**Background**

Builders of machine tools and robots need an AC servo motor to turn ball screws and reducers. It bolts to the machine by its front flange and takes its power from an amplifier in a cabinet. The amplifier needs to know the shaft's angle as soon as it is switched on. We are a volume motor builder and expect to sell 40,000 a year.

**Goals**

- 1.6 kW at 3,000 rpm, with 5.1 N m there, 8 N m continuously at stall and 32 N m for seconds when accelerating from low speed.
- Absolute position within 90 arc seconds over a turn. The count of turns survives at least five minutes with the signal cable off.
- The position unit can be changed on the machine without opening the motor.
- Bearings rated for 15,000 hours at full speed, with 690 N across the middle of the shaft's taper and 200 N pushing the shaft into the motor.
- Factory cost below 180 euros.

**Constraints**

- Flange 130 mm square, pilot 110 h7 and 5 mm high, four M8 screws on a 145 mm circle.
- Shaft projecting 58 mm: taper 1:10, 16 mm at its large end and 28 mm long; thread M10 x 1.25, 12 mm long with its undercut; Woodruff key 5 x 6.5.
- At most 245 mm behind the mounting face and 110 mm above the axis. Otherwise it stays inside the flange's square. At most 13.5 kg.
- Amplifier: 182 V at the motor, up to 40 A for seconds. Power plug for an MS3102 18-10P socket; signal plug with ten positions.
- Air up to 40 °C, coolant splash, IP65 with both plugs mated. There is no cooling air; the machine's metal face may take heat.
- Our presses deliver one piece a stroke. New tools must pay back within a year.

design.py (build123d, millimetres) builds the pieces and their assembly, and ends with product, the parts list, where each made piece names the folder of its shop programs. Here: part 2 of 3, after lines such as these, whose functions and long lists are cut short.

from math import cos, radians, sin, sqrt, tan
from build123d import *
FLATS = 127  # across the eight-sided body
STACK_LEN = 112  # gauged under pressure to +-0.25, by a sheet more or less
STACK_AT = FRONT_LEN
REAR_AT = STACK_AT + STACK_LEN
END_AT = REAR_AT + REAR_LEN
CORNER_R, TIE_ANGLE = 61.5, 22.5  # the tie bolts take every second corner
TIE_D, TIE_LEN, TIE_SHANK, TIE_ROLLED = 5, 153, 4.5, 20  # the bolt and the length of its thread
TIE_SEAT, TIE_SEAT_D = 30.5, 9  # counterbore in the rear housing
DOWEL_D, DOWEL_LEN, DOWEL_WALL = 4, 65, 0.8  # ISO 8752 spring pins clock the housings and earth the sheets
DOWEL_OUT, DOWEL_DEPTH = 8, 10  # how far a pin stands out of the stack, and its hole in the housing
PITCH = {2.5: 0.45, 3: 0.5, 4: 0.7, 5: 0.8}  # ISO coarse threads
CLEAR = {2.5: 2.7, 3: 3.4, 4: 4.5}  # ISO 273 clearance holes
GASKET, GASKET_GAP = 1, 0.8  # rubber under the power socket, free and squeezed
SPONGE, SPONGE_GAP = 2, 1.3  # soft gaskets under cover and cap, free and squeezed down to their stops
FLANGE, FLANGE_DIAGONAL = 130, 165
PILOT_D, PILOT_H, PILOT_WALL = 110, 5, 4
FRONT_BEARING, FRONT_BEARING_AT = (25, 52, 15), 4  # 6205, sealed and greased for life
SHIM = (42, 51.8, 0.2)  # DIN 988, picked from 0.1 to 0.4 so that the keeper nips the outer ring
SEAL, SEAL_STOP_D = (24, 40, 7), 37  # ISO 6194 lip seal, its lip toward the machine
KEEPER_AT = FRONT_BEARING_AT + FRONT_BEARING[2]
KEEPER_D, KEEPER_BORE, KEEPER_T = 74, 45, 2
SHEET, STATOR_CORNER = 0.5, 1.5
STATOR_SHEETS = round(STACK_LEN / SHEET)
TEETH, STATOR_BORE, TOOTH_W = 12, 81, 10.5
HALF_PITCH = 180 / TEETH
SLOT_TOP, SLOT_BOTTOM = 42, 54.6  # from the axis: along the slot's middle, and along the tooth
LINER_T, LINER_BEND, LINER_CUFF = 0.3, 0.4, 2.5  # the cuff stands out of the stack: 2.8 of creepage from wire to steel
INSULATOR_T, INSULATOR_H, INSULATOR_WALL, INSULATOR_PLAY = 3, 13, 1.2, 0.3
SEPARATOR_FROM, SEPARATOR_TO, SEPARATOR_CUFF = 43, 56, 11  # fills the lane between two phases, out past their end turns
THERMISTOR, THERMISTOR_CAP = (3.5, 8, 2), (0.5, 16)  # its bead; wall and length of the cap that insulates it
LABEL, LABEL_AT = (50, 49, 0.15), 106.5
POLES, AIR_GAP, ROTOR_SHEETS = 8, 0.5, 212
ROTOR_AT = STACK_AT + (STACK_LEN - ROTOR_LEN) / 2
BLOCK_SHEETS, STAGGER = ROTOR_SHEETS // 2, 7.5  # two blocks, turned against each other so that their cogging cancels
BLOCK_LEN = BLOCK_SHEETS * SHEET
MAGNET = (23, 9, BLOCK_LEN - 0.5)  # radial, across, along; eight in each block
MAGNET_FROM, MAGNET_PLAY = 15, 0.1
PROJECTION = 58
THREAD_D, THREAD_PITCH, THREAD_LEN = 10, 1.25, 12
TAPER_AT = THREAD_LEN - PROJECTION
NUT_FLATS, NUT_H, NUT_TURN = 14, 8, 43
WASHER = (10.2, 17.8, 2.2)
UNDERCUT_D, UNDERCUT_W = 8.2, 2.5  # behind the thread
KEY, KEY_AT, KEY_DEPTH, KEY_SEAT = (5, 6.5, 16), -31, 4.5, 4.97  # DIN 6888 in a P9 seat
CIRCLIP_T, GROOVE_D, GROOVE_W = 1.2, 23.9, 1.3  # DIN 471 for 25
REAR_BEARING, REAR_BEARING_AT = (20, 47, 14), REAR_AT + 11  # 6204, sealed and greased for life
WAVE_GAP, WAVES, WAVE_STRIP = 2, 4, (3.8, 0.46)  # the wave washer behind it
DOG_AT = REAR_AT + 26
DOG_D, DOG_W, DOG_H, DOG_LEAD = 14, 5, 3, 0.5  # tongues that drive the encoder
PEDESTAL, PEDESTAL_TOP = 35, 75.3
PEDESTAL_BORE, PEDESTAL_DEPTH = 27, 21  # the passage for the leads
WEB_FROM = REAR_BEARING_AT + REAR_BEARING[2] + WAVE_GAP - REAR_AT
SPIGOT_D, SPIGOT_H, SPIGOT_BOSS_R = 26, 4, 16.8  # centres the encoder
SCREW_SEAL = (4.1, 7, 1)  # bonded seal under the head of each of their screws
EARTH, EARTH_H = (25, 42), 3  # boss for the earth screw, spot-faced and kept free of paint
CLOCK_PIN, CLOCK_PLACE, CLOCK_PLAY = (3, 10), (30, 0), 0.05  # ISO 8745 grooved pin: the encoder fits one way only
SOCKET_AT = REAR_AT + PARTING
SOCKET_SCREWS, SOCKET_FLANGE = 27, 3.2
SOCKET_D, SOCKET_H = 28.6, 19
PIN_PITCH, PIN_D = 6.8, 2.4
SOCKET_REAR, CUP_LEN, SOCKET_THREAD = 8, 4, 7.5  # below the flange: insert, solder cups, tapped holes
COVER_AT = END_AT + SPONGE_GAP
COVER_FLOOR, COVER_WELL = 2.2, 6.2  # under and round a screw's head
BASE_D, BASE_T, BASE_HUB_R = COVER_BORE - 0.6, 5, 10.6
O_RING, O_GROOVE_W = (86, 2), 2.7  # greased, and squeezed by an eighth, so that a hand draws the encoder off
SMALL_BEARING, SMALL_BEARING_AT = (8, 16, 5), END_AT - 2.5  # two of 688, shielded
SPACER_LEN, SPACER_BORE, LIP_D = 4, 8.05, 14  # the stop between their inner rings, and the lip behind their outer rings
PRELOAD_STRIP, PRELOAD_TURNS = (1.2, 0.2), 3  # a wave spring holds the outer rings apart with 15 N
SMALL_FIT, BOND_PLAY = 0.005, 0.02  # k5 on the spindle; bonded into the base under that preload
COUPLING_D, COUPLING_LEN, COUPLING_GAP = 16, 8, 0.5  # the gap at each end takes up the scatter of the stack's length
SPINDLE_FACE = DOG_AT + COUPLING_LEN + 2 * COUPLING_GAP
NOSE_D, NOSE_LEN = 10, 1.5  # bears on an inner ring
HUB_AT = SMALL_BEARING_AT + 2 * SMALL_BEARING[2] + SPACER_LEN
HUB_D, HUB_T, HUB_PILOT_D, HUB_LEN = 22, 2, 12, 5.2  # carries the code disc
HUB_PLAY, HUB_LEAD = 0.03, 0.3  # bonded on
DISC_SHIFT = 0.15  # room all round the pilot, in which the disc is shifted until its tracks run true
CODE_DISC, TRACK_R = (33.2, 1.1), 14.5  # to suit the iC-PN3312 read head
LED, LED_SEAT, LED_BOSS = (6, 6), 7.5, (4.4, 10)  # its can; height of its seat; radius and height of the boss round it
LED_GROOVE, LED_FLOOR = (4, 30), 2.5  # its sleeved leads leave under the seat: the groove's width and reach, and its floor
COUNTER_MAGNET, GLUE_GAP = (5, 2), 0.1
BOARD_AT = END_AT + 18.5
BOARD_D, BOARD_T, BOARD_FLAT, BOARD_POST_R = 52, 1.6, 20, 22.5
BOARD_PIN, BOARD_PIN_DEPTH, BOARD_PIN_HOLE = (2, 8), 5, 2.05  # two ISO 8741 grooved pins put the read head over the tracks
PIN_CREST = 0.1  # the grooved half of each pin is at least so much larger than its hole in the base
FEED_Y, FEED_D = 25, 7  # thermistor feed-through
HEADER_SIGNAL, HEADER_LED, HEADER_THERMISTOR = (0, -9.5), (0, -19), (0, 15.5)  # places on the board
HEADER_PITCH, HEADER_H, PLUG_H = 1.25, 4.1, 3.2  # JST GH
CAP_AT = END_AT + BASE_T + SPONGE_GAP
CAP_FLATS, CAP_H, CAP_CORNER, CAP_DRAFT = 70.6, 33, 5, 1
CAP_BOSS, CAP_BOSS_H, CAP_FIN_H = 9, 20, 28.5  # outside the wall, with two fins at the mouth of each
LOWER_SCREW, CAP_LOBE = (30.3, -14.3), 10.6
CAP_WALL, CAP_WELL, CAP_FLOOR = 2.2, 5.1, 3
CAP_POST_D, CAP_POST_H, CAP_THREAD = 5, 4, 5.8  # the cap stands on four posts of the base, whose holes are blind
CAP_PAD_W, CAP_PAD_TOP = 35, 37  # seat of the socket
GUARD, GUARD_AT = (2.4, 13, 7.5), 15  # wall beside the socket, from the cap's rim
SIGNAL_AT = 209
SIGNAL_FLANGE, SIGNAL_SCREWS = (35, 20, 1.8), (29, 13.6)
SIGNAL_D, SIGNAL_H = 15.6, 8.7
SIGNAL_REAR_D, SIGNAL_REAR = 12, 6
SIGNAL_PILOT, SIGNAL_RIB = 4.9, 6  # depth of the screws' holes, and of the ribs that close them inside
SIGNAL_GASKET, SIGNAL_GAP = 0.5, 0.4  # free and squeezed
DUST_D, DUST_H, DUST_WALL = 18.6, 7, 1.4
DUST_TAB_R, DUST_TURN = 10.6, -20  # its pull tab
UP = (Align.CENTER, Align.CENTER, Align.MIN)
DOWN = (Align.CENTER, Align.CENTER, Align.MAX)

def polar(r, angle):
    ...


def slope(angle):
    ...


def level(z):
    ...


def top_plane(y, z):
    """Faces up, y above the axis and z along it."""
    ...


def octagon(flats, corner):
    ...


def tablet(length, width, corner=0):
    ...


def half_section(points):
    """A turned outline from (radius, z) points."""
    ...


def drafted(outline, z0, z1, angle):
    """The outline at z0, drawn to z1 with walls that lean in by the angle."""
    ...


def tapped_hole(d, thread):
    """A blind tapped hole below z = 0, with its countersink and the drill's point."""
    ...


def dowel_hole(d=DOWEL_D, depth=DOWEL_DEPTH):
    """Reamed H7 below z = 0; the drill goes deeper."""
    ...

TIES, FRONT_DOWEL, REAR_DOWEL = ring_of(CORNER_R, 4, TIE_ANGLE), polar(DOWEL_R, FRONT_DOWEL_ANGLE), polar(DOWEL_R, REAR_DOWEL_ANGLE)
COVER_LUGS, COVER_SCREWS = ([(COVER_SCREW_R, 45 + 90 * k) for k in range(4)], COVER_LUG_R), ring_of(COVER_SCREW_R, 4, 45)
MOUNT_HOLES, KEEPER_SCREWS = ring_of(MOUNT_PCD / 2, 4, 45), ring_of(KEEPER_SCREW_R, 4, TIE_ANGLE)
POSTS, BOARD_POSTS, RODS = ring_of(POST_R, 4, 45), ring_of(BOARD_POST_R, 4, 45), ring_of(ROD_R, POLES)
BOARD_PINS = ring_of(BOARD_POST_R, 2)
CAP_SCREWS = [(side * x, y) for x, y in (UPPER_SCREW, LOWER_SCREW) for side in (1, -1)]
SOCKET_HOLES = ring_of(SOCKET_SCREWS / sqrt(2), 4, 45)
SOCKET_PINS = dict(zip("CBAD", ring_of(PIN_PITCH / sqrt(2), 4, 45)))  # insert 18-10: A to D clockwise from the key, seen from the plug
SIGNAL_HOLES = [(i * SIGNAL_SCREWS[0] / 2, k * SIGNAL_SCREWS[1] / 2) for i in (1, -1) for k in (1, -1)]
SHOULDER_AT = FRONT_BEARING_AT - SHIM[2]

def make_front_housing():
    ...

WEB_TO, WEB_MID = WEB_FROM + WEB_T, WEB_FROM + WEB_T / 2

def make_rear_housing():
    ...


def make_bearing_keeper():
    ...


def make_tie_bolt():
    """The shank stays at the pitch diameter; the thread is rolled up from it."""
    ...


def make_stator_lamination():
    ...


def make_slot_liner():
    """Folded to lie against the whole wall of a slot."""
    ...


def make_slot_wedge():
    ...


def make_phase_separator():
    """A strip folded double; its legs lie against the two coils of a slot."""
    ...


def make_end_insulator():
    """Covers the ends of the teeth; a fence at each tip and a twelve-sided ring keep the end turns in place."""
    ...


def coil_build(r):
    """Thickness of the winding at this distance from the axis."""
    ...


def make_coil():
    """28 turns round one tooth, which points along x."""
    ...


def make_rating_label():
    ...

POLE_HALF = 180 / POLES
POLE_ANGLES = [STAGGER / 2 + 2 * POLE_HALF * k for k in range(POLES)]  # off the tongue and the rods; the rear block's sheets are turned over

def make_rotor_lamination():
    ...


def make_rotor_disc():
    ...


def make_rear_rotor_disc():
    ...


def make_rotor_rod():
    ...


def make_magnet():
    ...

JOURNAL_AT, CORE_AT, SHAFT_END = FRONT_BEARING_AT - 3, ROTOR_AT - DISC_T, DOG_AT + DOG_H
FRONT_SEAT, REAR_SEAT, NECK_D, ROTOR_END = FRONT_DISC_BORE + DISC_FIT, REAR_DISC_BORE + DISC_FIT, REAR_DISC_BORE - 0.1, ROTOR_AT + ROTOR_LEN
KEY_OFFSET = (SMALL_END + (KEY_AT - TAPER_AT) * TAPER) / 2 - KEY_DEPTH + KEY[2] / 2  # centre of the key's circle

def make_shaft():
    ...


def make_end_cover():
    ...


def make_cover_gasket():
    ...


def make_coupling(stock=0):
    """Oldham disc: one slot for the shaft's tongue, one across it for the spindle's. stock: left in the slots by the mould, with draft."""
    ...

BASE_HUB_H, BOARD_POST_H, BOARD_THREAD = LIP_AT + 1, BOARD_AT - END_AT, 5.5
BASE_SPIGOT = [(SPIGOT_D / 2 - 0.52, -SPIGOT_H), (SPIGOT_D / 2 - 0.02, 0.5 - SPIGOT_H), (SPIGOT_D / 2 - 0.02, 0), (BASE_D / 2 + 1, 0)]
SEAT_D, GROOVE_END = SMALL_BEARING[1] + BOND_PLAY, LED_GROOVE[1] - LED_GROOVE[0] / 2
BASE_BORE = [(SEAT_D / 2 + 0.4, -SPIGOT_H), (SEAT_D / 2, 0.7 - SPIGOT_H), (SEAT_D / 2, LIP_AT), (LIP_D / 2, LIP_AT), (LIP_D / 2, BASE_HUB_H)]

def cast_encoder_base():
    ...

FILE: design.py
def make_encoder_base():
    far, groove = BASE_D / 2 + 1, (BASE_T - O_GROOVE_W) / 2
    with BuildPart() as base:
        add(cast_encoder_base())
        revolve(half_section([(0, BASE_HUB_H), *BASE_BORE[::-1], *BASE_SPIGOT, (far, -SPIGOT_H - 1), (0, -SPIGOT_H - 1)]), Axis.Z, mode=Mode.SUBTRACT)
        revolve(half_section([(far, 0), (BASE_D / 2, 0), (BASE_D / 2, BASE_T), (far, BASE_T)]), Axis.Z, mode=Mode.SUBTRACT)
        revolve(half_section([(O_RING[0] / 2, groove), (far, groove), (far, groove + O_GROOVE_W), (O_RING[0] / 2, groove + O_GROOVE_W)]), Axis.Z,
                mode=Mode.SUBTRACT)
        for d, places in ((CLEAR[4], POSTS), (FEED_D, [(0, FEED_Y)]), (CLOCK_PIN[0], [CLOCK_PLACE])):
            with Locations(*places):
                Cylinder(d / 2, BASE_T, align=UP, mode=Mode.SUBTRACT)
        with Locations((*CLOCK_PLACE, BASE_T)):
            Cone(CLOCK_PIN[0] / 2, CLOCK_PIN[0] / 2 + 0.3, 0.3, align=DOWN, mode=Mode.SUBTRACT)
        with Locations((0, -TRACK_R, LED_SEAT)):
            Cylinder(LED[0] / 2, LED[1], align=UP, mode=Mode.SUBTRACT)
        with BuildSketch(level(LED_FLOOR)):
            SlotCenterPoint((0, -(TRACK_R + GROOVE_END) / 2), (0, -TRACK_R), LED_GROOVE[0])
        extrude(amount=LED_BOSS[1], mode=Mode.SUBTRACT)
        with Locations(*[(x, y, BOARD_POST_H) for x, y in BOARD_PINS]):
            add(dowel_hole(BOARD_PIN[0], BOARD_PIN_DEPTH), mode=Mode.SUBTRACT)
        with Locations(*[(x, y, BOARD_POST_H) for x, y in BOARD_POSTS]):
            add(tapped_hole(2.5, BOARD_THREAD), mode=Mode.SUBTRACT)
        with Locations(*[(x, y, BASE_T + CAP_POST_H) for x, y in CAP_SCREWS]):
            add(tapped_hole(2.5, CAP_THREAD), mode=Mode.SUBTRACT)
    return base.part


SPINDLE_D, SPINDLE_END, SPINDLE_TIP = SMALL_BEARING[0] + SMALL_FIT, HUB_AT + HUB_LEN - SPINDLE_FACE, -DOG_H
HUB_BORE = SMALL_BEARING[0]
HUB_SEAT, JOURNAL_FROM, JOURNAL_TO = HUB_BORE - HUB_PLAY, SMALL_BEARING_AT - SPINDLE_FACE, HUB_AT - SPINDLE_FACE - 0.3
SPINDLE = [(HUB_SEAT / 2 - 0.3, SPINDLE_END), (HUB_SEAT / 2, SPINDLE_END - 0.5), (HUB_SEAT / 2, JOURNAL_TO), (SPINDLE_D / 2, JOURNAL_TO),
           (SPINDLE_D / 2, JOURNAL_FROM), (NOSE_D / 2, JOURNAL_FROM), (NOSE_D / 2, 2), (DOG_D / 2, 2), (DOG_D / 2, SPINDLE_TIP)]


def make_encoder_spindle():
    with BuildPart() as spindle:
        revolve(half_section([(0, SPINDLE_END), *SPINDLE, (0, SPINDLE_TIP)]), Axis.Z)
        with Locations((0, 0, SPINDLE_END)):
            Cylinder((COUNTER_MAGNET[0] + GLUE_GAP) / 2, COUNTER_MAGNET[1], align=DOWN, mode=Mode.SUBTRACT)
        with Locations(*[(0, side * (DOG_D + DOG_W) / 2) for side in (1, -1)]):
            Box(2 * DOG_D, DOG_D, DOG_H, align=DOWN, mode=Mode.SUBTRACT)
        chamfer(spindle.edges().group_by(Axis.Z)[0].filter_by(Axis.X), DOG_LEAD)
    return spindle.part


SPACER_D = NOSE_D


def make_bearing_spacer():
    with BuildPart() as spacer:
        Cylinder(SPACER_D / 2, SPACER_LEN, align=UP)
        Hole(SPACER_BORE / 2)
    return spacer.part


HUB_FACE = NOSE_LEN + HUB_T
HUB_FRONT = [(NOSE_D / 2, 0), (NOSE_D / 2, NOSE_LEN), (HUB_D / 2, NOSE_LEN), (HUB_D / 2, HUB_FACE)]
HUB_PILOT_R = HUB_PILOT_D / 2 - DISC_SHIFT
HUB_REAR = [(HUB_PILOT_R - 0.3, HUB_LEN), (HUB_PILOT_R, HUB_LEN - 0.3), (HUB_PILOT_R, HUB_FACE), (HUB_D / 2, HUB_FACE)]


def make_disc_hub():
    with BuildPart() as hub:
        revolve(half_section([(HUB_BORE / 2, HUB_LEAD), (HUB_BORE / 2 + HUB_LEAD, 0), *HUB_FRONT, *HUB_REAR[-2::-1],
                              (HUB_BORE / 2, HUB_LEN)]), Axis.Z)
    return hub.part


def make_encoder_board():
    with BuildPart() as board:
        with BuildSketch():
            Circle(BOARD_D / 2)
            with Locations((0, BOARD_FLAT)):
                Rectangle(BOARD_D, BOARD_D, align=(Align.CENTER, Align.MIN), mode=Mode.SUBTRACT)
            with Locations(*BOARD_POSTS):
                Circle(CLEAR[2.5] / 2, mode=Mode.SUBTRACT)
            with Locations(*BOARD_PINS):
                Circle(BOARD_PIN_HOLE / 2, mode=Mode.SUBTRACT)
        extrude(amount=BOARD_T)
    return board.part


def cap_outline():
    """Eight-sided, with the two lower corners filled out round their screws."""
    ledge = LOWER_SCREW[1] - CAP_LOBE / 2
    with BuildSketch() as outline:
        add(octagon(CAP_FLATS, CAP_CORNER))
        with Locations((0, LOWER_SCREW[1])):
            RectangleRounded(CAP_FLATS, CAP_LOBE, 3)
        fillet([v for v in outline.vertices() if abs(v.Y - ledge) < 0.01 and abs(v.X) < LOWER_SCREW[0] + 1], 2)
    return outline.sketch


def cap_boss():
    """About its screw, with the wall toward -x."""
    with BuildPart() as boss:
        with Locations((-2, 0)):
            add(drafted(tablet(CAP_BOSS + 4, CAP_BOSS, CAP_BOSS / 2 - 0.2), 0, CAP_FIN_H, 0.6))
        with Locations((CAP_BOSS / 2 - 0.5, 0)):
            add(drafted(tablet(CAP_BOSS, CAP_BOSS + 2), CAP_FIN_H, CAP_BOSS_H, 2), mode=Mode.SUBTRACT)
    return boss.part


def signal_seat():
    """The hole for the signal socket, and the pilot holes for its screws."""
    with BuildPart() as seat:
        Cone(SIGNAL_REAR_D / 2 + 0.15, SIGNAL_REAR_D / 2 + 0.25, CAP_WALL + 1, align=DOWN)
        with Locations(*SIGNAL_HOLES):
            Cone(0.87, 0.93, SIGNAL_PILOT, align=DOWN)
    return seat.part


CAP_POCKET_R, CAP_POCKET_H = CAP_POST_D / 2 + 0.35, CAP_POST_H - SPONGE_GAP
CAP_SEAT = CAP_POCKET_H + CAP_FLOOR  # where the screws' heads bear


def make_encoder_cap():
    ceiling, socket = CAP_H - CAP_WALL, top_plane(CAP_PAD_TOP, SIGNAL_AT - CAP_AT)
    near, far = CAP_PAD_W / 2, -CAP_PAD_W / 2 - GUARD[0] - 0.8
    with BuildPart() as room:
        add(drafted(octagon(CAP_FLATS - 2 * CAP_WALL, CAP_CORNER - CAP_WALL), 0, ceiling, CAP_DRAFT))
        fillet(room.edges().group_by(Axis.Z)[-1], 0.8)
        with Locations((0, CAP_PAD_TOP - CAP_WALL - 3)):  # under the socket's pad
            add(drafted(tablet(SIGNAL_SCREWS[0] - 4.4, 6, 1.2), 0, ceiling - 1, 0.6))
        with Locations(*[(side * (SIGNAL_SCREWS[0] / 2 + 1), CAP_PAD_TOP - SIGNAL_RIB + 2) for side in (1, -1)]):
            add(drafted(tablet(6.4, 4.4, 1), ceiling, SIGNAL_AT - CAP_AT - SIGNAL_SCREWS[1] / 2 - 2.5, 0.6), mode=Mode.SUBTRACT)
        with Locations(*CAP_SCREWS[2:]):
            Cone(CAP_POCKET_R + 1.6, CAP_POCKET_R + 2, ceiling, align=UP, mode=Mode.SUBTRACT)
    with BuildPart() as cap:
        add(drafted(cap_outline(), 0, CAP_H, CAP_DRAFT))
        fillet(cap.edges().group_by(Axis.Z)[-1], 1.1)
        with Locations(*[Pos(x, y) * Rot(0, 0, angle) for (x, y), angle in zip(CAP_SCREWS, (45, 135))]):
            add(cap_boss())
        with BuildSketch(top_plane(CAP_PAD_TOP, 0)):  # pad for the socket
            Polygon((near + 0.4, 0), (-near - 0.4, 0), (-near, -CAP_H), (near, -CAP_H), align=None)
        extrude(amount=10, dir=(0, -1, 0))
        with Locations((far + GUARD[0] - 0.3, CAP_PAD_TOP)):  # shelf under the guard, on the far side
            add(drafted(tablet(2 * GUARD[0], 2 * CAP_WALL), 0, GUARD_AT + GUARD[1] / 2 + 0.5, 0.7))
        split(bisect_by=top_plane(CAP_PAD_TOP, 0), keep=Keep.BOTTOM)
        with Locations(top_plane(0, GUARD_AT).location * Pos(far + GUARD[0] / 2 + 0.3, 0)):
            add(drafted(tablet(*GUARD[:2], 0.8), CAP_PAD_TOP, CAP_PAD_TOP + GUARD[2], 2))
        add(room.part, mode=Mode.SUBTRACT)
        with Locations(*CAP_SCREWS):
            Cone(CAP_POCKET_R + 0.05, CAP_POCKET_R, CAP_POCKET_H, align=UP, mode=Mode.SUBTRACT)
        with Locations(*[(x, y, CAP_SEAT) for x, y in CAP_SCREWS]):
            Cylinder(CLEAR[2.5] / 2 + 0.15, CAP_FLOOR, align=DOWN, mode=Mode.SUBTRACT)
            Cone(CAP_WELL / 2, CAP_WELL / 2 + 0.3, CAP_H - CAP_SEAT, align=UP, mode=Mode.SUBTRACT)
        with Locations(socket):
            add(signal_seat(), mode=Mode.SUBTRACT)
    return cap.part


def make_cap_gasket():
    with BuildPart() as gasket:
        with BuildSketch():
            add(octagon(CAP_FLATS + 0.6, CAP_CORNER))
            with Locations((0, CAP_PAD_TOP + 0.3)):  # follows the rim out under the socket's pad
                RectangleRounded(CAP_PAD_W + 1.4, 10, 1, align=(Align.CENTER, Align.MAX))
            add(octagon(CAP_FLATS - 6.4, 2), mode=Mode.SUBTRACT)
            with Locations(*CAP_SCREWS):
                Circle(CAP_BOSS / 2)
                Circle(CAP_POST_D / 2 + 0.15, mode=Mode.SUBTRACT)
        extrude(amount=SPONGE)
    return gasket.part


DUST_TAB_AT = DUST_H - 0.8  # top of the pull tab


def make_dust_cap():
    with BuildPart() as cap:
        Cylinder(DUST_D / 2, DUST_H, align=UP)
        fillet(cap.edges().group_by(Axis.Z)[-1], 0.7)
        with BuildSketch(level(DUST_TAB_AT - DUST_WALL)):
            Polygon(polar(DUST_D / 2 - 0.6, -50), (DUST_TAB_R + 1.6, -1.7), (DUST_TAB_R + 1.6, 1.7), polar(DUST_D / 2 - 0.6, 50), align=None)
            with Locations((DUST_TAB_R, 0)):
                Circle(2.4)
                Circle(0.9, mode=Mode.SUBTRACT)
        extrude(amount=DUST_WALL)
        Cylinder(SIGNAL_D / 2 - 0.15, DUST_H - DUST_WALL, align=UP, mode=Mode.SUBTRACT)
    return cap.part


# ================================================================ bought parts
def make_screw(d, length, head_d, head_h, key=0, dome=0):
    """Head on z = 0, shank down. key: its hexagon socket, or else a cross recess; dome: radius at the top of the head."""
    with BuildPart() as screw:
        Cylinder(head_d / 2, head_h, align=UP)
        fillet(screw.edges().group_by(Axis.Z)[-1], dome or d / 10)
        Cylinder(d / 2, length, align=DOWN)
        chamfer(screw.edges().group_by(Axis.Z)[0], d * 0.12)
        with BuildSketch(level(head_h)):
            if key:
                RegularPolygon(key / 2, 6, major_radius=False)
            else:
                Rectangle(head_d / 2, d / 4.5)
                Rectangle(d / 4.5, head_d / 2)
        extrude(amount=-0.55 * head_h, mode=Mode.SUBTRACT)
    return screw.part


def make_ring(bore, outside, width, edge=0):
    with BuildPart() as ring:
        Cylinder(outside / 2, width, align=UP)
        Hole(bore / 2)
        if edge:
            chamfer(ring.edges().filter_by(GeomType.CIRCLE), edge)
    return ring.part


def make_bearing_ring(size, outer):
    """The inner ring, or the outer ring with the balls and shields."""
    bore, outside, width = size
    land, edge = bore / 2 + 0.16 * (outside - bore), min(0.8, width / 16)
    rim, ball = outside / 2 - 0.12 * (outside - bore), 0.145 * (outside - bore)
    side = [(bore / 2, edge), (bore / 2 + edge, 0), (land, 0)]
    if outer:
        side = [(outside / 2, edge), (outside / 2 - edge, 0), (rim, 0), (rim, 0.3), (land + 0.3, 0.3)]
    with BuildPart() as ring:
        with BuildSketch(Plane.XZ):
            Polygon(*(side + [(r, width - z) for r, z in side[::-1]])[:: -1 if outer else 1], align=None)
            with Locations(((bore + outside) / 4, width / 2)):  # the row of balls, and the race that it runs in
                Circle(ball if outer else ball + 0.02, mode=Mode.ADD if outer else Mode.SUBTRACT)
        revolve(axis=Axis.Z)
    return ring.part


def make_dowel():
    """A slotted spring pin, closed to the size of its hole."""
    with BuildPart() as dowel:
        Cylinder(DOWEL_D / 2, DOWEL_LEN, align=UP)
        chamfer(dowel.edges().filter_by(GeomType.CIRCLE), 0.4)
        Hole(DOWEL_D / 2 - DOWEL_WALL)
        Box(DOWEL_D, 0.3, DOWEL_LEN, align=(Align.MIN, Align.CENTER, Align.MIN), mode=Mode.SUBTRACT)
    return dowel.part


def make_shaft_seal():
    lip, case, width = SEAL[0] / 2, SEAL[1] / 2 + 0.1, SEAL[2]
    with BuildPart() as seal:
        revolve(half_section([(case - 1.8, 0), (case, 0), (case, width - 0.7), (case - 0.4, width), (lip + 1.2, width), (lip + 0.9, 5),
                              (lip - 0.1, 2.8), (lip + 0.8, 1.8), (lip + 2.4, 1.8), (lip + 2.4, 5.2), (case - 1.8, 5.2)]), Axis.Z)
    return seal.part


def make_circlip():
    with BuildPart() as clip:
        with BuildSketch():
            with Locations((0, -0.6)):
                Circle(GROOVE_D / 2 + 2.4)
            with Locations((3, 14), (-3, 14)):
                Circle(2.2)
                Circle(1, mode=Mode.SUBTRACT)
            Circle(GROOVE_D / 2, mode=Mode.SUBTRACT)
            Rectangle(1.6, GROOVE_D, align=(Align.CENTER, Align.MIN), mode=Mode.SUBTRACT)
        extrude(amount=CIRCLIP_T)
    return clip.part


def make_wave_spring(r, gap, strip, turns=1):
    """Its turns lie crest to crest about z = 0. Drawn a little higher than the gap that it presses in."""
    rise, steps = (gap + 0.08 - strip[1] * (turns + 1) / 2) / turns, 6
    with BuildPart() as half_wave:
        for k in range(steps + 1):
            with BuildSketch(Plane.XZ.rotated((0, 0, 180 / WAVES * k / steps))):
                with Locations((r, -rise / 2 * cos(radians(180 * k / steps)))):
                    Rectangle(*strip)
        loft()
        mirror(about=Plane.XZ)
    with BuildPart() as spring:
        for k in range(turns):
            with Locations((0, 0, (k - (turns - 1) / 2) * (rise + strip[1] / 2))):
                with PolarLocations(0, WAVES, k * 180 / WAVES):
                    add(half_wave.part)
    return spring.part


def make_pin(d, length, grooved_from=0):
    """Three grooves run along half of it; their crests are drawn pressed down to the size of the hole."""
    with BuildPart() as pin:
        Cylinder(d / 2, length, align=UP)
        chamfer(pin.edges().filter_by(GeomType.CIRCLE), d / 10)
        with BuildSketch(level(grooved_from)):
            with PolarLocations(d / 2, 3):
                Rectangle(d / 8, d / 8, rotation=45)
        extrude(amount=length / 2, mode=Mode.SUBTRACT)
    return pin.part


def make_key():
    with BuildPart() as key:
        Cylinder(KEY[2] / 2, KEY[0], rotation=(90, 0, 0))
        split(bisect_by=Plane.YZ.offset(KEY[2] / 2 - KEY[1]))
    return key.part


def make_spring_washer():
    """Split and still open, as it stands under the loose nut."""
    bore, outside, thickness = WASHER
    rise, turns = PROJECTION + TAPER_AT - NUT_H - thickness, 0.97
    with BuildPart() as washer:
        with BuildLine():
            Helix(rise / turns, rise, (bore + outside) / 4, center=(0, 0, thickness / 2))
        with BuildSketch(Plane.XZ):
            with Locations(((bore + outside) / 4, thickness / 2)):
                RectangleRounded((outside - bore) / 2, thickness, 0.4)
        sweep(is_frenet=True)
    return washer.part


def make_nut():
    flat, corner = NUT_FLATS / 2 - 0.2, NUT_FLATS / sqrt(3) + 0.2
    with BuildPart() as nut:
        with BuildSketch():
            RegularPolygon(NUT_FLATS / 2, 6, major_radius=False)
        extrude(amount=NUT_H)
        revolve(half_section([(THREAD_D / 2, 0), (flat, 0), (corner, 0.9), (corner, NUT_H - 0.9), (flat, NUT_H), (THREAD_D / 2, NUT_H)]), Axis.Z,
                mode=Mode.INTERSECT)
    return nut.part


def make_o_ring():
    with BuildPart() as ring:
        Torus((O_RING[0] + O_RING[1]) / 2, O_RING[1] / 2)
    return ring.part


def socket_flange():
    with BuildSketch() as flange:
        RectangleRounded(PEDESTAL, PEDESTAL, 3.2)
        with Locations(*SOCKET_HOLES):
            Circle(1.6, mode=Mode.SUBTRACT)
    return flange.sketch


def make_power_socket():
    """Shell and insert; the 1-1/8-18 coupling thread shows as rings."""
    r, top, pitch = SOCKET_D / 2, SOCKET_FLANGE + SOCKET_H, 25.4 / 18
    thread = [(r - depth, top - 2 - (k + along) * pitch) for k in range(10) for depth, along in ((0.8, 0.1), (0, 0.45), (0, 0.6), (0.8, 0.95))]
    with BuildPart() as socket:
        extrude(socket_flange(), amount=SOCKET_FLANGE)
        fillet(socket.faces().sort_by(Axis.Z)[-1].outer_wire().edges(), 0.5)
        revolve(half_section([(0, top - 15), (r - 2.2, top - 15), (r - 2.2, top - 0.4), (r - 1.8, top), (r - 1.1, top), (r - 0.8, top - 0.3), *thread,
                              (r - 0.8, SOCKET_FLANGE), (11, SOCKET_FLANGE), (11, -SOCKET_REAR), (0, -SOCKET_REAR)]), Axis.Z)
        with Locations((0, 2.8 - r, top - 1)):  # polarising key
            Box(1.6, 2.4, 14, align=DOWN)
        with Locations(*SOCKET_PINS.values()):
            Hole(PIN_D / 2)
    return socket.part


def make_power_pin():
    with BuildPart() as pin:
        with Locations((0, 0, -SOCKET_REAR - CUP_LEN)):
            Cylinder(PIN_D / 2, SOCKET_REAR + CUP_LEN + SOCKET_FLANGE + SOCKET_H - 1.5, align=UP)
        fillet(pin.edges().group_by(Axis.Z)[-1], PIN_D / 2 - 0.1)
        with Locations((0, 0, -SOCKET_REAR)):
            Cylinder(PIN_D / 2 + 0.5, CUP_LEN, align=DOWN)
    return pin.part


def make_socket_gasket():
    with BuildPart() as gasket:
        extrude(socket_flange(), amount=GASKET)
        Hole(PEDESTAL_BORE / 2)
    return gasket.part


def signal_flange():
    with BuildSketch() as flange:
        RectangleRounded(*SIGNAL_FLANGE[:2], 2.5)
        with Locations(*SIGNAL_HOLES):
            Circle(1.2, mode=Mode.SUBTRACT)
    return flange.sketch


SIGNAL_CONTACTS = [((k - (count - 1) / 2) * 2.4, row * 2.4) for row, count in ((1, 3), (0, 4), (-1, 3)) for k in range(count)]


def make_signal_socket():
    top = SIGNAL_FLANGE[2] + SIGNAL_H
    with BuildPart() as socket:
        extrude(signal_flange(), amount=SIGNAL_FLANGE[2])
        Cylinder(SIGNAL_D / 2, top, align=UP)
        chamfer(socket.edges().group_by(Axis.Z)[-1], 0.5)
        Cylinder(SIGNAL_REAR_D / 2, SIGNAL_REAR, align=DOWN)
        with Locations(*[(x, y, top) for x, y in SIGNAL_CONTACTS]):
            Hole(0.6, 6)
    return socket.part


def make_signal_gasket():
    with BuildPart() as gasket:
        extrude(signal_flange(), amount=SIGNAL_GASKET)
        Hole(SIGNAL_REAR_D / 2 + 0.25)
    return gasket.part


LUG_T, LUG_LEN, LUG_WASHER, TOOTHED_WASHER = 0.8, 12, (4.3, 9, 0.5), (4.3, 8, 0.5)


def make_earth_lug():
    with BuildPart() as lug:
        with BuildSketch():
            Circle(4)
            Rectangle(LUG_LEN, 3.4, align=(Align.MAX, Align.CENTER))
            Circle(2.15, mode=Mode.SUBTRACT)
        extrude(amount=LUG_T)
        with Locations((2.5 - LUG_LEN, 0, 1.9)):
            Cylinder(1.9, 5, rotation=(0, 90, 0))
    return lug.part


def make_toothed_washer():
    """Drawn pressed flat."""
    bore, outside, thickness = TOOTHED_WASHER
    with BuildPart() as washer:
        add(make_ring(*TOOTHED_WASHER))
        with PolarLocations(outside / 2, 11):
            Box((outside - bore) / 2, 0.5, thickness, align=UP, mode=Mode.SUBTRACT)
    return washer.part


def make_thermistor():
    with BuildPart() as sensor:
        Box(*THERMISTOR, align=UP)
        fillet(sensor.edges().filter_by(Axis.Y), 0.7)
    return sensor.part


def make_thermistor_cap():
    """Closed at one end; it runs on along +y over the sleeve of the lead."""
    (width, length, height), (wall, reach) = THERMISTOR, THERMISTOR_CAP
    with BuildPart() as cap:
        with BuildSketch(top_plane(-length / 2 - wall, wall + height / 2)):
            RectangleRounded(width + 2 * wall, height + 2 * wall, 0.7 + wall)
        extrude(amount=reach)
        with BuildSketch(top_plane(-length / 2, wall + height / 2)):
            RectangleRounded(width, height, 0.7)
        extrude(amount=reach, mode=Mode.SUBTRACT)
    return cap.part


def make_feed_through():
    """Bonded into the base from the motor's side, up to its collar; the keyed pocket takes the plug."""
    with BuildPart() as socket:
        Cylinder((FEED_D - GLUE_GAP) / 2, BASE_T + 2, align=UP)
        chamfer(socket.edges().group_by(Axis.Z)[-1], 0.5)
        Cylinder(FEED_D / 2 + 1, 1.5, align=DOWN)
        with Locations((0, 0, -1.5)):
            Box(4.5, 3, 4, align=UP, mode=Mode.SUBTRACT)
    return socket.part


def make_feed_plug():
    with BuildPart() as plug:
        Box(4.5, 3, 4, align=UP)
        Box(6, 6, 4.5, align=DOWN)
    return plug.part


def make_led():
    with BuildPart() as led:
        Cylinder(LED[0] / 2 - 0.03, LED[1], align=UP)
        fillet(led.edges().group_by(Axis.Z)[-1], 1.8)
    return led.part


def make_counter_magnet():
    with BuildPart() as magnet:
        Cylinder(COUNTER_MAGNET[0] / 2, COUNTER_MAGNET[1], align=UP)
        chamfer(magnet.edges().filter_by(GeomType.CIRCLE), 0.2)
    return magnet.part


def make_header(poles):
    with BuildPart() as header:
        Box((poles - 1) * HEADER_PITCH + 4.5, 4.25, HEADER_H, align=UP)
        with Locations((0, 0, 1)):
            Box((poles + 1) * HEADER_PITCH, 2.6, HEADER_H, align=UP, mode=Mode.SUBTRACT)
            with Locations((0, 1.3)):  # keyway
                Box(1.2, 1, HEADER_H, align=UP, mode=Mode.SUBTRACT)
    return header.part


def make_plug(poles):
    with BuildPart() as plug:
        Box((poles + 1) * HEADER_PITCH, 2.6, HEADER_H - 1 + PLUG_H, align=UP)
        with Locations((0, 1.3)):
            Box(1.2, 1, HEADER_H - 1 + PLUG_H, align=UP)
    return plug.part


# ================================================================ places
AXIS_HEIGHT = FLANGE / 2
MOTOR = Location(Plane((0, 0, AXIS_HEIGHT), x_dir=(0, -1, 0), z_dir=(-1, 0, 0)))
TOOTH_ANGLES = [TIE_ANGLE + 2 * HALF_PITCH * k for k in range(TEETH)]
SOCKET_Y, SIGNAL_Y = PEDESTAL_TOP + GASKET_GAP, CAP_PAD_TOP + SIGNAL_GAP
BOARD_TOP, EARTH_AT = BOARD_AT + BOARD_T, REAR_AT + WEB_TO + EARTH_H
THERMISTOR_R, THERMISTOR_COIL = 49, 0
THERMISTOR_TOOTH = TOOTH_ANGLES[THERMISTOR_COIL]


def at(station, x=0, y=0):
    return MOTOR * Pos(x, y, station)


def around(station, r, angle):
    return MOTOR * Rot(0, 0, angle) * Pos(r, 0, station)


def on_top(station, height, x=0, y=0):
    return MOTOR * top_plane(height, station).location * Pos(x, y)


def coil_end(r):
    """Station of the rear end turns at this distance from the axis."""
    return REAR_AT + INSULATOR_T + coil_build(r)


# ================================================================ wiring
def way(x, y, z):
    return [-z, -x, y]


def spot(x, y, station):
    return [-station, -x, AXIS_HEIGHT + y]


def cable(d, finish, *points):
    """Each point: where, and which way the cable runs there."""
    return {"d": d, "finish": finish, "through": [["frame", spot(*place), way(*heading)] for place, heading in points]}


def on_circle(r, angle, station, rise=0, turn=1):
    """A point of a cable that runs round the axis."""
    return (*polar(r, angle), station), (*polar(turn, angle + 90), rise)


LEAD_D, LINK_D, WIRE_D, PAIR_D, SLEEVED_D = 2.6, 2, 0.9, 1.3, 1.8
LINK_AT, LINK_RADII, FIRST_COIL = REAR_AT + 14.5, (49, 46.5, 44), 7
LEAD_R, SIGNAL_LOOP = 53, 11  # service loops
PLUG_TOP = BOARD_TOP + HEADER_H + PLUG_H
CUP_Y, DOWNWARD = SOCKET_Y - SOCKET_REAR - CUP_LEN, (0, -1, 0)
CUPS = {letter: (x, CUP_Y, SOCKET_AT - y) for letter, (x, y) in SOCKET_PINS.items()}


def phase_lead(cup, tooth, side, colour):
    """From a solder cup round the outside of the sleeve to the first coil of its phase. Drawn in to the sleeve, it lets the socket lift 25."""
    start, end = 90 + side * 15, tooth - 360 * (side < 0)
    arc = [on_circle(LEAD_R, start + (end - side * 25 - start) * k / 3, cup[2], 0, side) for k in range(4)]
    return cable(LEAD_D, f"{colour} plastic", (cup, DOWNWARD), *arc, on_circle(LEAD_R - 0.5, end, coil_end(LEAD_R) + 0.6, -0.4, side))


def phase_leads():
    """U on pin A, V on B, W on C."""
    ends = [("A", 1, 1, "red"), ("B", 0, 1, "white"), ("C", 2, -1, "black")]
    return [phase_lead(CUPS[letter], TOOTH_ANGLES[FIRST_COIL + coil], side, colour) for letter, coil, side, colour in ends]


def link(r, start, end):
    """Rises from one coil and runs round behind the end turns to another."""
    foot = coil_end(r) + 0.6
    middle = [on_circle(r, a, LINK_AT) for a in (start + 22, end - 22)] if end - start > 60 else [on_circle(r, (start + end) / 2, foot + 2)]
    return cable(LINK_D, "#d9b45a plastic", on_circle(r, start + 3, foot, 0.3), *middle, on_circle(r, end - 3, foot, -0.3))


def coil_links():
    """Every third coil belongs to one phase; the last three meet in the star point."""
    firsts = TOOTH_ANGLES[FIRST_COIL:FIRST_COIL + 3]
    series = [link(r, first + 90 * k, first + 90 * (k + 1)) for first, r in zip(firsts, LINK_RADII) for k in range(3)]
    return series + [link(LINK_RADII[0], first + 270, first + 270 + 2 * HALF_PITCH) for first in firsts[:2]]


def earth_lead():
    """From pin D through the window, and by a loop in the wiring room to its lug."""
    lane = EARTH_AT + 2.5
    return cable(LEAD_D, "green plastic", (CUPS["D"], DOWNWARD), ((-2, 52.5, REAR_AT + WEB_MID), (-0.6, -0.45, 0.65)), ((-20, 50.5, lane), (-1, 0, 0)),
                 ((-28.5, 42, lane), DOWNWARD), ((-20, 33.5, lane), (1, 0, 0)),
                 ((EARTH[0] - LUG_LEN, EARTH[1], EARTH_AT + TOOTHED_WASHER[2] + 1.9), (1, 0, 0)))

def sensor_leads():
    """The thermistor's sleeved lead, with a loop that lets the encoder be drawn off; its jumper to the board; the leads of the LED."""
    heading, floor, groove = polar(1, THERMISTOR_TOOTH + 90), REAR_AT + WEB_TO + 1.5, END_AT + LED_FLOOR + 1
    rise = THERMISTOR_CAP[0] + THERMISTOR[2] / 2
    sensor = Vector(*polar(THERMISTOR_R - rise * slope(HALF_PITCH), THERMISTOR_TOOTH), coil_end(THERMISTOR_R) + rise)
    bead, mouth = (sensor + Vector(heading) * along for along in (THERMISTOR[1] / 2, THERMISTOR_CAP[1] - THERMISTOR[1] / 2))
    return [
        cable(SLEEVED_D, "blue plastic", (tuple(bead), (*heading, 0)), (tuple(mouth), (*heading, 0)),
              on_circle(52, THERMISTOR_TOOTH + 27, LINK_AT, 0.4), on_circle(46.5, THERMISTOR_TOOTH + 47, REAR_AT + WEB_FROM - 5, 0.7),
              ((6, 47, REAR_AT + WEB_MID), (-0.6, -0.3, 0.75)), ((-8, 36, floor), (-0.6, -0.8, 0)), ((2, 21, floor), (1, 0, 0)),
              ((14, 28, floor + 1), (0, 1, 0.1)), ((7, 35, END_AT - 5), (-1, 0, 0.1)), ((0, FEED_Y + 3, END_AT - 4), DOWNWARD)),
        cable(PAIR_D, "blue plastic", ((0, FEED_Y, END_AT + BASE_T + 2), (0, 0, 1)), ((0, FEED_Y + 1, PLUG_TOP), (0, 0, 1)),
              ((0, (FEED_Y + 1 + HEADER_THERMISTOR[1]) / 2, PLUG_TOP + 5.2), DOWNWARD), ((*HEADER_THERMISTOR, PLUG_TOP), (0, 0, -1))),
        cable(PAIR_D, "red plastic", ((0, -TRACK_R, END_AT + LED_SEAT), (0, 0, -1)), ((0, -TRACK_R - 4, groove), DOWNWARD),
              ((0, -25, groove), DOWNWARD), ((0, -29.5, groove + 4.5), (0, 0, 1)),
              ((0, -29.5, PLUG_TOP), (0, 0, 1)), ((0, (HEADER_LED[1] - 29.5) / 2, PLUG_TOP + 5.2), (0, 1, 0)), ((*HEADER_LED, PLUG_TOP), (0, 0, -1))),
    ]


def signal_wire(contact, pole, colour):
    """From a contact of the socket to a pole of the plug, by a loop that lets the cap be laid aside."""
    x, lane, turn = (pole - 3.5) * HEADER_PITCH, PLUG_TOP + 5, HEADER_SIGNAL[1] - 5
    side = 1 if x > 0 else -1
    r = SIGNAL_LOOP - abs(x)
    return cable(WIRE_D, f"{colour} plastic", ((contact[0], SIGNAL_Y - SIGNAL_REAR, SIGNAL_AT - contact[1]), DOWNWARD),
                 ((side * (SIGNAL_LOOP + r), turn, lane), DOWNWARD), ((side * SIGNAL_LOOP, turn - r, lane), (-side, 0, 0)),
                 ((x, turn, lane), (0, 1, 0)), ((x, HEADER_SIGNAL[1], PLUG_TOP), (0, 0, -1)))


def signal_wires():
    """Poles 1 to 8: battery, 5 V, 0 V, shield, the request pair and the data pair."""
    contacts = sorted(c for c in SIGNAL_CONTACTS if abs(c[0]) > 0.1)
    colours = ("orange", "red", "black", "green", "white", "brown", "yellow", "blue")
    return [signal_wire(contact, pole, colours[pole]) for pole, contact in enumerate(contacts[3::-1] + contacts[:3:-1])]


# ================================================================ product
BLACK, RED = "#0e0f10 paint", "#dc2a2e plastic"
POWER_SOCKET, FEED_THROUGH = "power socket MS3102A 18-10P, 4 pins, 500 V 23 A", "keyed feed-through connector, 2 poles, 50 V 1 A"
FRONT, REAR, ABOVE = [1, 0, 0], [-1, 0, 0], [0, 0, 1]


def copies(name, count):
    return [f"{name}-{k + 1}" for k in range(count)]


def put(*names, way=None, travel=None):
    return {"put": list(names), **({"from": way, "travel": travel} if way else {})}


def male(d, pitch, start, end):
    return {"male": True, "d": d, "pitch": pitch, "from": [0, 0, start], "to": [0, 0, end]}


def flanks(x, y, z, place):
    """The tolerance of a face and of its opposite across the axis."""
    return [{"at": [side * x, side * y, z], "place": place} for side in (1, -1)]


if __name__ == "__main__":
    stator_sheet, rotor_sheet = make_stator_lamination(), make_rotor_lamination()
    liner, wedge, coil, insulator = make_slot_liner(), make_slot_wedge(), make_coil(), make_end_insulator()
    separator, rod, magnet, dowel, pin = make_phase_separator(), make_rotor_rod(), make_magnet(), make_dowel(), make_power_pin()
    small_outer, small_inner = make_bearing_ring(SMALL_BEARING, True), make_bearing_ring(SMALL_BEARING, False)
    tie_bolt, keeper_screw, encoder_screw = make_tie_bolt(), make_screw(4, 10, 7.6, 2.2, key=2.5, dome=1.9), make_screw(4, 12, 7, 4, key=3)
    cover_screw, cap_screw = make_screw(3, 8, 5.5, 3, key=2.5), make_screw(2.5, 8, 4.5, 2.5, key=2)
    socket_screw, signal_screw = make_screw(3, 10, 5.6, 2.4, dome=1.4), make_screw(2.2, 6.5, 4.2, 1.8, dome=1)
    board_screw, screw_seal, small_header, small_plug = make_screw(2.5, 6, 5, 2.1, dome=1.2), make_ring(*SCREW_SEAL), make_header(2), make_plug(2)
    board_pin, preload_spring = make_pin(*BOARD_PIN), make_wave_spring(SMALL_BEARING[1] / 2 - 0.8, SPACER_LEN, PRELOAD_STRIP, PRELOAD_TURNS)
    thermistor_place = around(coil_end(THERMISTOR_R), THERMISTOR_R, THERMISTOR_TOOTH) * Rot(0, -HALF_PITCH, 0)
    lug_at = EARTH_AT + TOOTHED_WASHER[2]
    small_bearings = (SMALL_BEARING_AT, HUB_AT - SMALL_BEARING[2])
    squeeze, sponge_squeeze = (GASKET - GASKET_GAP) / 2, (SPONGE - SPONGE_GAP) / 2
    rotor_places = [at(ROTOR_AT + k * SHEET) if k < BLOCK_SHEETS else at(ROTOR_AT + (k + 1) * SHEET) * Rot(0, 180, 0) for k in range(ROTOR_SHEETS)]
    magnet_places = [around(ROTOR_AT + (block + 0.5) * BLOCK_LEN - MAGNET[2] / 2, MAGNET_FROM + MAGNET[0] / 2, pole + POLE_HALF - block * STAGGER)
                     for block in (0, 1) for pole in POLE_ANGLES]

    assembly = Compound(children=[
        at(0) * make_front_housing(),  # Front housing-1
        at(REAR_AT) * make_rear_housing(),  # Rear housing-1
        *[at(STACK_AT + k * SHEET) * stator_sheet for k in range(STATOR_SHEETS)],  # Stator lamination
        *[around(STACK_AT - LINER_CUFF, 0, a + HALF_PITCH) * liner for a in TOOTH_ANGLES],  # Slot liner
        *[around(STACK_AT + STACK_LEN / 2, SLOT_TOP + LINER_T, a + HALF_PITCH) * Rot(0, 90, 0) * wedge for a in TOOTH_ANGLES],  # Slot wedge
        *[around(STACK_AT - SEPARATOR_CUFF, 0, a + HALF_PITCH) * separator for a in TOOTH_ANGLES],  # Phase separator
        around(STACK_AT, 0, TIE_ANGLE) * Rot(180, 0, 0) * insulator,  # End insulator-1
        around(REAR_AT, 0, TIE_ANGLE) * insulator,  # End insulator-2
        *[around(STACK_AT + STACK_LEN / 2, 0, a) * coil for a in TOOTH_ANGLES],  # Coil
        thermistor_place * Pos(0, 0, THERMISTOR_CAP[0]) * make_thermistor(),  # Thermistor-1
        thermistor_place * make_thermistor_cap(),  # Thermistor cap-1
        on_top(LABEL_AT, FLATS / 2) * make_rating_label(),  # Rating label-1
        at(STACK_AT - DOWEL_OUT, *FRONT_DOWEL) * dowel,  # Dowel-1
        at(REAR_AT + DOWEL_OUT - DOWEL_LEN, *REAR_DOWEL) * dowel,  # Dowel-2
        *[at(REAR_AT + TIE_SEAT, x, y) * tie_bolt for x, y in TIES],  # Tie bolt
        at(SHOULDER_AT) * make_ring(*SHIM),  # Bearing shim-1
        at(FRONT_BEARING_AT) * make_bearing_ring(FRONT_BEARING, True),  # Front bearing outer ring-1
        at(FRONT_BEARING_AT) * make_bearing_ring(FRONT_BEARING, False),  # Front bearing inner ring-1
        at(KEEPER_AT) * make_bearing_keeper(),  # Bearing keeper-1
        *[at(KEEPER_AT + KEEPER_T, x, y) * keeper_screw for x, y in KEEPER_SCREWS],  # Keeper screw
        at(FRONT_BEARING_AT - CIRCLIP_T) * make_circlip(),  # Circlip-1
        at(-PILOT_H) * make_shaft_seal(),  # Shaft seal-1
        at(REAR_BEARING_AT) * make_bearing_ring(REAR_BEARING, True),  # Rear bearing outer ring-1
        at(REAR_BEARING_AT) * make_bearing_ring(REAR_BEARING, False),  # Rear bearing inner ring-1
        at(REAR_AT + WEB_FROM - WAVE_GAP / 2) * make_wave_spring(REAR_BEARING[1] / 2 - 2.2, WAVE_GAP, WAVE_STRIP),  # Wave washer-1
        at(0) * make_shaft(),  # Shaft-1
        *[place * rotor_sheet for place in rotor_places],  # Rotor lamination
        *[place * magnet for place in magnet_places],  # Magnet
        at(CORE_AT) * make_rotor_disc(),  # Rotor disc-1
        at(ROTOR_END) * make_rear_rotor_disc(),  # Rear rotor disc-1
        *[at(CORE_AT, x, y) * rod for x, y in RODS],  # Rotor rod
        at(KEY_AT, -KEY_OFFSET) * make_key(),  # Woodruff key-1
        around(NUT_H - PROJECTION, 0, 200) * make_spring_washer(),  # Spring washer-1
        around(-PROJECTION, 0, NUT_TURN) * make_nut(),  # Shaft nut-1
        on_top(SOCKET_AT, PEDESTAL_TOP - squeeze) * make_socket_gasket(),  # Power socket gasket-1
        on_top(SOCKET_AT, SOCKET_Y) * make_power_socket(),  # Power socket-1
        *[on_top(SOCKET_AT, SOCKET_Y, x, y) * pin for x, y in SOCKET_PINS.values()],  # Power pin
        *[on_top(SOCKET_AT, SOCKET_Y + SOCKET_FLANGE, x, y) * socket_screw for x, y in SOCKET_HOLES],  # Power socket screw
        at(EARTH_AT, *EARTH) * make_toothed_washer(),  # Toothed washer-1
        at(lug_at, *EARTH) * make_earth_lug(),  # Earth lug-1
        at(lug_at + LUG_T, *EARTH) * make_ring(*LUG_WASHER),  # Earth washer-1
        at(lug_at + LUG_T + LUG_WASHER[2], *EARTH) * make_screw(4, 8, 8, 3.1, dome=1.8),  # Earth screw-1
        at(END_AT - sponge_squeeze) * make_cover_gasket(),  # Cover gasket-1
        at(COVER_AT) * make_end_cover(),  # End cover-1
        *[at(COVER_AT + COVER_FLOOR, x, y) * cover_screw for x, y in COVER_SCREWS],  # Cover screw
        around(DOG_AT + COUPLING_GAP + COUPLING_LEN / 2, 0, 90) * make_coupling(),  # Coupling-1
        at(END_AT) * make_encoder_base(),  # Encoder base-1
        at(END_AT + BASE_T - CLOCK_PIN[1], *CLOCK_PLACE) * make_pin(*CLOCK_PIN, CLOCK_PIN[1] / 2),  # Encoder pin-1
        *[at(BOARD_AT - BOARD_PIN_DEPTH, x, y) * board_pin for x, y in BOARD_PINS],  # Board pin
        at(END_AT + BASE_T / 2) * make_o_ring(),  # Encoder O-ring-1
        *[at(END_AT + BASE_T, x, y) * screw_seal for x, y in POSTS],  # Screw seal
        *[at(END_AT + BASE_T + SCREW_SEAL[2], x, y) * encoder_screw for x, y in POSTS],  # Encoder screw
        *[at(station) * small_outer for station in small_bearings],  # Encoder bearing outer ring
        *[at(station) * small_inner for station in small_bearings],  # Encoder bearing inner ring
        at(SMALL_BEARING_AT + SMALL_BEARING[2]) * make_bearing_spacer(),  # Bearing spacer-1
        at(SMALL_BEARING_AT + SMALL_BEARING[2] + SPACER_LEN / 2) * preload_spring,  # Preload spring-1
        around(SPINDLE_FACE, 0, 90) * make_encoder_spindle(),  # Encoder spindle-1
        at(HUB_AT) * make_disc_hub(),  # Disc hub-1
        at(HUB_AT + HUB_FACE) * make_ring(HUB_PILOT_D, *CODE_DISC),  # Code disc-1
        at(HUB_AT + HUB_LEN - COUNTER_MAGNET[1]) * make_counter_magnet(),  # Counter magnet-1
        at(END_AT + LED_SEAT, 0, -TRACK_R) * make_led(),  # Encoder LED-1
        at(END_AT, 0, FEED_Y) * make_feed_through(),  # Thermistor socket-1
        at(END_AT - 1.5, 0, FEED_Y) * make_feed_plug(),  # Thermistor plug-1
        at(BOARD_AT) * make_encoder_board(),  # Encoder board-1
        *[at(BOARD_TOP, x, y) * board_screw for x, y in BOARD_POSTS],  # Board screw
        at(BOARD_TOP, *HEADER_SIGNAL) * make_header(8),  # Signal header-1
        at(BOARD_TOP + 1, *HEADER_SIGNAL) * make_plug(8),  # Signal plug-1
        *[at(BOARD_TOP, x, y) * small_header for x, y in (HEADER_THERMISTOR, HEADER_LED)],  # Two-pole header
        *[at(BOARD_TOP + 1, x, y) * small_plug for x, y in (HEADER_THERMISTOR, HEADER_LED)],  # Two-pole plug
        at(END_AT + BASE_T - sponge_squeeze) * make_cap_gasket(),  # Cap gasket-1
        at(CAP_AT) * make_encoder_cap(),  # Encoder cap-1
        *[at(CAP_AT + CAP_SEAT, x, y) * cap_screw for x, y in CAP_SCREWS],  # Cap screw
        on_top(SIGNAL_AT, CAP_PAD_TOP - (SIGNAL_GASKET - SIGNAL_GAP) / 2) * make_signal_gasket(),  # Signal socket gasket-1
        on_top(SIGNAL_AT, SIGNAL_Y) * make_signal_socket(),  # Signal socket-1
        *[on_top(SIGNAL_AT, SIGNAL_Y + SIGNAL_FLANGE[2], x, y) * signal_screw for x, y in SIGNAL_HOLES],  # Signal socket screw
        on_top(SIGNAL_AT, SIGNAL_Y + SIGNAL_FLANGE[2] + SIGNAL_H + DUST_WALL - DUST_H) * Rot(0, 0, DUST_TURN) * make_dust_cap(),  # Dust cap-1
    ])

    stator_sheets, rotor_sheets = copies("Stator lamination", STATOR_SHEETS), copies("Rotor lamination", ROTOR_SHEETS)
    magnets, rods, discs = copies("Magnet", 2 * POLES), copies("Rotor rod", POLES), ["Rotor disc-1", "Rear rotor disc-1"]
    coils, liners, wedges, dowels = copies("Coil", TEETH), copies("Slot liner", TEETH), copies("Slot wedge", TEETH), copies("Dowel", 2)
    separators, base_pins = copies("Phase separator", TEETH), ["Encoder pin-1", *copies("Board pin", 2)]
    headers = ["Signal header-1", *copies("Two-pole header", 2)]

    product = {
        "name": "AC servo motor 1.6 kW, 130 mm flange, with absolute encoder",
        "yearly": 40000,
        "pieces": {
            "Front housing": {"folder": "front_housing", "material": "aluminium A380", "finish": BLACK},
            "Rear housing": {"folder": "rear_housing", "material": "aluminium A380", "finish": BLACK},
            "Stator lamination": {"folder": "stator_lamination", "material": "electrical steel M400-50A", "finish": BLACK},
            # Liners, wedges and separators are class F laminate, polyester film between two aramid papers, listed by its film
            "Slot liner": {"folder": "slot_liner", "material": "PET", "finish": "white plastic", "flexible": True},
            "Slot wedge": {"folder": "slot_wedge", "material": "PET", "finish": "white plastic"},
            "Phase separator": {"folder": "phase_separator", "material": "PET", "finish": "white plastic", "flexible": True},
            "End insulator": {"folder": "end_insulator", "material": "PBT-GF30 V0", "finish": "#e6dfc8 plastic"},
            "Rating label": {"folder": "rating_label", "material": "PET", "finish": "#f4e609 plastic"},
            "Bearing keeper": {"folder": "bearing_keeper", "material": "steel DC01", "finish": "zinc steel"},
            "Tie bolt": {"folder": "tie_bolt", "material": "bolt steel 23MnB4", "finish": "blackened steel",
                         "threads": [male(TIE_D, PITCH[TIE_D], -TIE_LEN, TIE_ROLLED - TIE_LEN)]},
            "Shaft": {"folder": "shaft", "material": "steel C45", "finish": "steel",
                      "threads": [male(THREAD_D, THREAD_PITCH, -PROJECTION, TAPER_AT - UNDERCUT_W)]},
            "Rotor lamination": {"folder": "rotor_lamination", "material": "electrical steel M400-50A", "finish": "steel"},
            "Rotor disc": {"folder": "rotor_disc", "material": "stainless steel 304", "finish": "stainless steel"},
            "Rear rotor disc": {"folder": "rear_rotor_disc", "material": "stainless steel 304", "finish": "stainless steel"},
            "Rotor rod": {"folder": "rotor_rod", "material": "stainless steel 304", "finish": "stainless steel"},
            "End cover": {"folder": "end_cover", "material": "PBT-GF30", "finish": RED},
            "Cover gasket": {"folder": "cover_gasket", "material": "foam", "finish": "black rubber"},  # closed-cell silicone sponge
            "Coupling": {"folder": "coupling", "material": "PPSU", "finish": "#c9a15a plastic"},  # the shaft runs at up to 100 C
            "Encoder base": {"folder": "encoder_base", "material": "aluminium A380", "finish": "aluminium"},
            "Encoder spindle": {"folder": "encoder_spindle", "material": "stainless steel 303", "finish": "stainless steel"},
            "Bearing spacer": {"folder": "bearing_spacer", "material": "aluminium 6061-T6", "finish": "aluminium"},
            "Disc hub": {"folder": "disc_hub", "material": "aluminium 6061-T6", "finish": "aluminium"},
            "Encoder board": {"folder": "encoder_board", "material": "FR4", "finish": "green plastic"},
            "Encoder cap": {"folder": "encoder_cap", "material": "PBT-GF30", "finish": RED},
            "Cap gasket": {"folder": "cap_gasket", "material": "foam", "finish": "black rubber"},  # closed-cell silicone sponge
            "Dust cap": {"folder": "dust_cap", "material": "rubber NBR", "finish": "black rubber"},
            "Coil": {"bought": "enamelled copper winding wire 0.9 mm, class F, 28 turns of two in hand", "material": "copper", "finish": "copper",
                     "grams": 88},
            "Thermistor": {"bought": "NTC thermistor 10k, flat moulded case, PTFE leads in a 4 kV sleeve", "material": "PBT-GF30",
                           "finish": "blue plastic", "grams": 0.15},
            # Cap and sleeve are the reinforced insulation between the winding and the encoder's 5 V circuit.
            "Thermistor cap": {"bought": "sensor cap, two layers of aramid and polyester, class F, 4 kV, 16 long", "material": "PET",
                               "finish": "white plastic", "grams": 0.15},
            "Magnet": {"bought": "sintered La-Co ferrite magnet block 52.5 x 23 x 9, Br 0.46 T, magnetised across its thickness",
                       "material": "ferrite", "finish": "dark grey paint", "grams": 54},
            "Dowel": {"bought": f"slotted spring pin ISO 8752 {DOWEL_D} x {DOWEL_LEN}", "material": "spring steel", "finish": "steel", "grams": 4},
            "Bearing shim": {"bought": "shim ring DIN 988 42 x 52 x 0.2", "material": "steel DC01", "finish": "steel", "grams": 1.1},
            "Front bearing outer ring": {"bought": "BEARING 6205"},
            "Front bearing inner ring": {"bought": "BEARING 6205"},
            "Rear bearing outer ring": {"bought": "BEARING 6204"},
            "Rear bearing inner ring": {"bought": "BEARING 6204"},
            "Encoder bearing outer ring": {"bought": "BEARING 688"},
            "Encoder bearing inner ring": {"bought": "BEARING 688"},
            "Keeper screw": {"bought": "ISO7380 M4x10"},
            "Circlip": {"bought": "circlip DIN 471 25 x 1.2", "material": "spring steel", "finish": "blackened steel", "grams": 2, "flexible": True},
            "Shaft seal": {"bought": "radial shaft seal 24 x 40 x 7, FKM, with garter spring", "material": "rubber FKM", "finish": "black rubber",
                           "grams": 8},  # its lip runs hotter than the shaft
            "Wave washer": {"bought": "wave spring for a 47 bore, 4 waves, strip 3.8 x 0.46, free height 3.8, 130 N at 2", "material": "spring steel",
                            "finish": "blackened steel", "grams": 1.8, "flexible": True},
            "Preload spring": {"bought": "crest-to-crest wave spring for a 16 bore, 3 turns, strip 1.2 x 0.2, free height 4.6, 15 N at 4",
                               "material": "spring steel", "finish": "steel", "grams": 0.3, "flexible": True},
            "Encoder pin": {"bought": f"grooved pin ISO 8745 {CLOCK_PIN[0]} x {CLOCK_PIN[1]}, {CLOCK_PIN[0] + PIN_CREST:g} over its crests",
                            "material": "free-cutting steel 11SMnPb30", "finish": "steel", "grams": 0.55},
            "Board pin": {"bought": f"grooved pin ISO 8741 {BOARD_PIN[0]} x {BOARD_PIN[1]}, {BOARD_PIN[0] + PIN_CREST:g} over its crests",
                          "material": "free-cutting steel 11SMnPb30", "finish": "steel", "grams": 0.2},
            "Woodruff key": {"bought": "Woodruff key DIN 6888 5 x 6.5", "material": "steel C45", "finish": "steel", "grams": 3},
            "Spring washer": {"bought": "split spring washer DIN 127 B 10", "material": "spring steel", "finish": "zinc steel", "grams": 3},
            "Shaft nut": {"bought": "small hexagon nut JIS B1181 M10 x 1.25", "material": "steel C45", "finish": "zinc steel", "grams": 6,
                          "threads": [{**male(THREAD_D, THREAD_PITCH, 0, NUT_H), "male": False}]},
            "Power socket": {"bought": POWER_SOCKET, "material": "aluminium A380", "finish": BLACK, "grams": 26},
            "Power pin": {"bought": POWER_SOCKET, "material": "brass C360", "finish": "chrome", "grams": 1.4},
            "Power socket gasket": {"bought": "flange gasket for size 18 sockets, 1 mm", "material": "rubber NBR", "finish": "black rubber",
                                    "grams": 1},
            "Power socket screw": {"bought": "ISO7045 M3x10", "finish": "blackened steel"},
            "Earth lug": {"bought": "ring terminal M4 for 1.5 mm2", "material": "copper", "finish": "zinc steel", "grams": 1},
            "Toothed washer": {"bought": "serrated lock washer DIN 6798 A 4.3", "material": "spring steel", "finish": "zinc steel", "grams": 0.1},
            "Earth washer": {"bought": "DIN137 M4"},
            "Earth screw": {"bought": "ISO7045 M4x8"},
            "Cover screw": {"bought": "ISO4762 M3x8", "finish": "blackened steel"},
            "Encoder O-ring": {"bought": f"ORING {O_RING[0]}x{O_RING[1]}"},
            "Encoder screw": {"bought": "ISO4762 M4x12", "finish": "blackened steel"},
            "Screw seal": {"bought": "bonded seal for M4, 7 x 1, steel ring with a nitrile lip", "material": "steel DC01", "finish": "zinc steel",
                           "grams": 0.2},
            "Code disc": {"bought": "chromium-on-glass nonius code disc 33.2 x 12 x 1.1, 512 lines, with a centring ring", "material": "glass",
                          "finish": "clear", "grams": 2.1},
            "Counter magnet": {"bought": f"MAGNET {COUNTER_MAGNET[0]}x{COUNTER_MAGNET[1]}"},  # SmCo, magnetised across its diameter
            "Encoder LED": {"bought": "collimated infrared LED 850 nm 20 mA, to 125 C, 6 mm can, with sleeved leads", "material": "brass C260",
                            "finish": "brass", "grams": 0.4},
            "Thermistor socket": {"bought": FEED_THROUGH, "material": "PA6", "finish": "white plastic", "grams": 0.6},
            "Thermistor plug": {"bought": FEED_THROUGH, "material": "PA6", "finish": "white plastic", "grams": 0.4},
            "Board screw": {"bought": "ISO7045 M2.5x6"},
            "Signal header": {"bought": "JST GH connector, 8 poles, 50 V 1 A", "material": "PA6", "finish": "white plastic", "grams": 0.3},
            "Signal plug": {"bought": "JST GH connector, 8 poles, 50 V 1 A", "material": "PA6", "finish": "white plastic", "grams": 0.2},
            "Two-pole header": {"bought": "JST GH connector, 2 poles, 50 V 1 A", "material": "PA6", "finish": "white plastic", "grams": 0.15},
